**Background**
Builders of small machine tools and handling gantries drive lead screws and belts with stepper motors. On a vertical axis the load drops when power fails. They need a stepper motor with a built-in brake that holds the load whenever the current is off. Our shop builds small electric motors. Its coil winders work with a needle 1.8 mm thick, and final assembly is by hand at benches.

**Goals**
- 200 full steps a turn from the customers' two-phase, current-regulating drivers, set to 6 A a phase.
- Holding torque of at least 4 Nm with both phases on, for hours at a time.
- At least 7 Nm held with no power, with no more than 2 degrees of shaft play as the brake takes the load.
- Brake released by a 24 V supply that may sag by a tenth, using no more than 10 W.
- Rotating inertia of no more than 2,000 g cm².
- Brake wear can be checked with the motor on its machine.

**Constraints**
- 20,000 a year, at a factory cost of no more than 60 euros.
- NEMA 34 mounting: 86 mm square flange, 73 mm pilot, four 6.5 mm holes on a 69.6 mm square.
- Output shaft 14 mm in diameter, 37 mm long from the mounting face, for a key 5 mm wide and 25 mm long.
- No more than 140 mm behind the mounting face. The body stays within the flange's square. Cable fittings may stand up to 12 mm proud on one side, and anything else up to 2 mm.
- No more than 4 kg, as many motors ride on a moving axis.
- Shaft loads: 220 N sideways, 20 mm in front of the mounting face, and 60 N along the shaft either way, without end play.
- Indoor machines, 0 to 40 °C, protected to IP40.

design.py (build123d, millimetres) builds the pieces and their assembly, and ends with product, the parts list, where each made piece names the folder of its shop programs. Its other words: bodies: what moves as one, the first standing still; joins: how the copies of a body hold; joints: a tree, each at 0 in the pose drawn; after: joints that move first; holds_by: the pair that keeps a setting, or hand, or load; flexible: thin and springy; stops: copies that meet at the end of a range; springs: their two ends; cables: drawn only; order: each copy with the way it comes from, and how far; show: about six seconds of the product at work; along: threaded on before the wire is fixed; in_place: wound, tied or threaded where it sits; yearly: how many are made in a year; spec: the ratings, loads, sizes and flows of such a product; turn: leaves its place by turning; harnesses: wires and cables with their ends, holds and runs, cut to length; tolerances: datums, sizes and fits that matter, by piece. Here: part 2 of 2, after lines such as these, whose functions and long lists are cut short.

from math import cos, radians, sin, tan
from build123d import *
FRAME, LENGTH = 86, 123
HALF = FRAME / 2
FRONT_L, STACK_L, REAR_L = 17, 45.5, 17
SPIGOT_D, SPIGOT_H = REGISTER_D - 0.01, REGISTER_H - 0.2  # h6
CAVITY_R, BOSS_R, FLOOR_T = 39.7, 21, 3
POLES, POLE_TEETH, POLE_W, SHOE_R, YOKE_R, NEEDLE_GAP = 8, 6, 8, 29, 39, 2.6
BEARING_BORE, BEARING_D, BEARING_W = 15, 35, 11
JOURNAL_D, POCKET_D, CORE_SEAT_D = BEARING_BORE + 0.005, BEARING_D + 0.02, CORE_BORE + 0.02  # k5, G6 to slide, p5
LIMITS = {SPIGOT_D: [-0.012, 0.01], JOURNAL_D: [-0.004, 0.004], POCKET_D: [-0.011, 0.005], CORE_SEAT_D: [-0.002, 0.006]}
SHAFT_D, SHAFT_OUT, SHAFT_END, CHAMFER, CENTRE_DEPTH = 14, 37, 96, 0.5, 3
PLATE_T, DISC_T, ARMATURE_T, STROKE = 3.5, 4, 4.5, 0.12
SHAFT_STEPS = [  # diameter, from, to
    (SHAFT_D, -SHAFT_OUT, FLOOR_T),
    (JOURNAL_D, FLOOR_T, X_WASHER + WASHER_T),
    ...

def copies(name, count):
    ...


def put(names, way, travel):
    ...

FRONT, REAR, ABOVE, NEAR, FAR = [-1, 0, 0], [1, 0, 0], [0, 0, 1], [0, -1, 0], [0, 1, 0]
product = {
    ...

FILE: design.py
    "order": [
        {"put": ["Stator stack-1"]},
        put(["End form-1"], FRONT, 30),
        put(["End form-2"], REAR, 30),
        {"put": copies("Stator coil", POLES), "in_place": "wound"},
        put(["Connection board-1"], REAR, 10),
        {"group": "rotor", "steps": [
            {"put": ["Shaft-1"]},
            {"group": "pack", "steps": [  # bonded and cured on a mandrel with two index pins
                {"put": ["Rotor core-1"]},
                *[put([c], REAR, 10) for c in ("Magnet-1", "Rotor core-2", "Rotor core-3", "Magnet-2", "Rotor core-4")]]},
            put(["@pack"], FRONT, 100),  # pressed to the collar; then its teeth are ground between the shaft's centres and varnished
            put(["Support washer-1"], FRONT, 60),
            put(["Bearing inner ring-1", "Bearing outer ring-1"], FRONT, 60),
            put(["Bearing inner ring-2", "Bearing outer ring-2"], REAR, 40)]},
        put(["@rotor"], FRONT, 90),
        put(["Front bell-1"], FRONT, 60),
        put(["Grommet-1"], ABOVE, 10),  # it hangs on the leads until the rear bell traps it
        put(["Wave spring-1"], REAR, 30),  # it comes greased into the rear bell's pocket
        put(["Rear bell-1"], REAR, 40),
        put(copies("Tie screw", 4), FRONT, 75),
        put(["Hub key-1"], FAR, 10),
        put(["Hub-1"], REAR, 20),
        put(["Set screw-1"], ABOVE, 10),
        {"group": "brake", "steps": [
            {"put": ["Magnet body-1"]},
            {"group": "spool", "steps": [{"put": ["Bobbin-1"]}, {"put": ["Brake coil-1"], "in_place": "wound"}]},
            put(["@spool"], FRONT, 25),  # soldered, taped, and its cable threaded through the back first
            put(["Lead bush-1"], REAR, 10),
            {"put": ["Potting-1"], "in_place": "poured"},
            put(copies("Brake spring", 6), FRONT, 20),
            put(copies("Guide post", 3), FRONT, 10),
            put(["Armature-1"], FRONT, 15),
            put(["Friction disc-1"], FRONT, 10),
            put(["Fixed plate-1"], FRONT, 10),
            put(copies("Post screw", 3), FRONT, 25)]},
        put(["@brake"], REAR, 25),  # released by 24 V, so that its disc finds the hub
        put(copies("Brake screw", 3), REAR, 50),
        {"group": "cover", "steps": [{"put": ["Cover-1"]}, put(["Cover grommet-1"], ABOVE, 10)]},
        put(["@cover"], REAR, 45),  # the cable is threaded first, and drawn out through the grommet as the cover closes
        put(copies("Cover screw", 4), REAR, 55),
        put(["Cable bush-1"], ABOVE, 10),
        put(["Cable clamp-1"], ABOVE, 15),
        put(copies("Clamp screw", 2), ABOVE, 20),
        put(["Side cap-1"], NEAR, 10),
        put(["Output key-1"], FAR, 10),
    ],
    "show": [
        {"move": {"release": STROKE, "float": STROKE / 2}, "seconds": 0.5},
        {"move": {"turn": 90}, "seconds": 1},
        {"move": {"turn": 180}, "seconds": 1},
        {"move": {"turn": 1080}, "seconds": 3},
        {"move": {"release": 0, "float": 0}, "seconds": 0.5},
    ],
    "tolerances": {
        **{bell: {"features": [{"at": [SPIGOT_D / 2, 0, length + SPIGOT_H / 2], "size": LIMITS[SPIGOT_D]},
                               {"at": [POCKET_D / 2, 0, FLOOR_T + BEARING_W / 2], "size": LIMITS[POCKET_D], "position": 0.02}]}
           for bell, length in (("Front bell", FRONT_L), ("Rear bell", REAR_L))},
        "Shaft": {"features": [{"at": [d / 2, 0, (start + end) / 2], "size": LIMITS[d]} for d, start, end in SHAFT_STEPS if d in LIMITS]},
    },
    "spec": {
        "size": [LENGTH + SHAFT_OUT, FRAME, None], "grams": 3220, "volts": 24, "watts": 39, "ip": 40,
        "mates": [["Front bell-1", "NEMA 34 motor"], ["Shaft-1", "keyed shaft 14"]],
        "loads": [{"joint": "turn", "newton_metres": 7},
                  {"on": "Shaft-1", "newtons": 220, "way": [0, 0, -1], "at": [-20, 0, HALF]},
                  {"on": "Shaft-1", "newtons": 60, "way": REAR, "at": [-SHAFT_OUT, 0, HALF]}],
    },
}
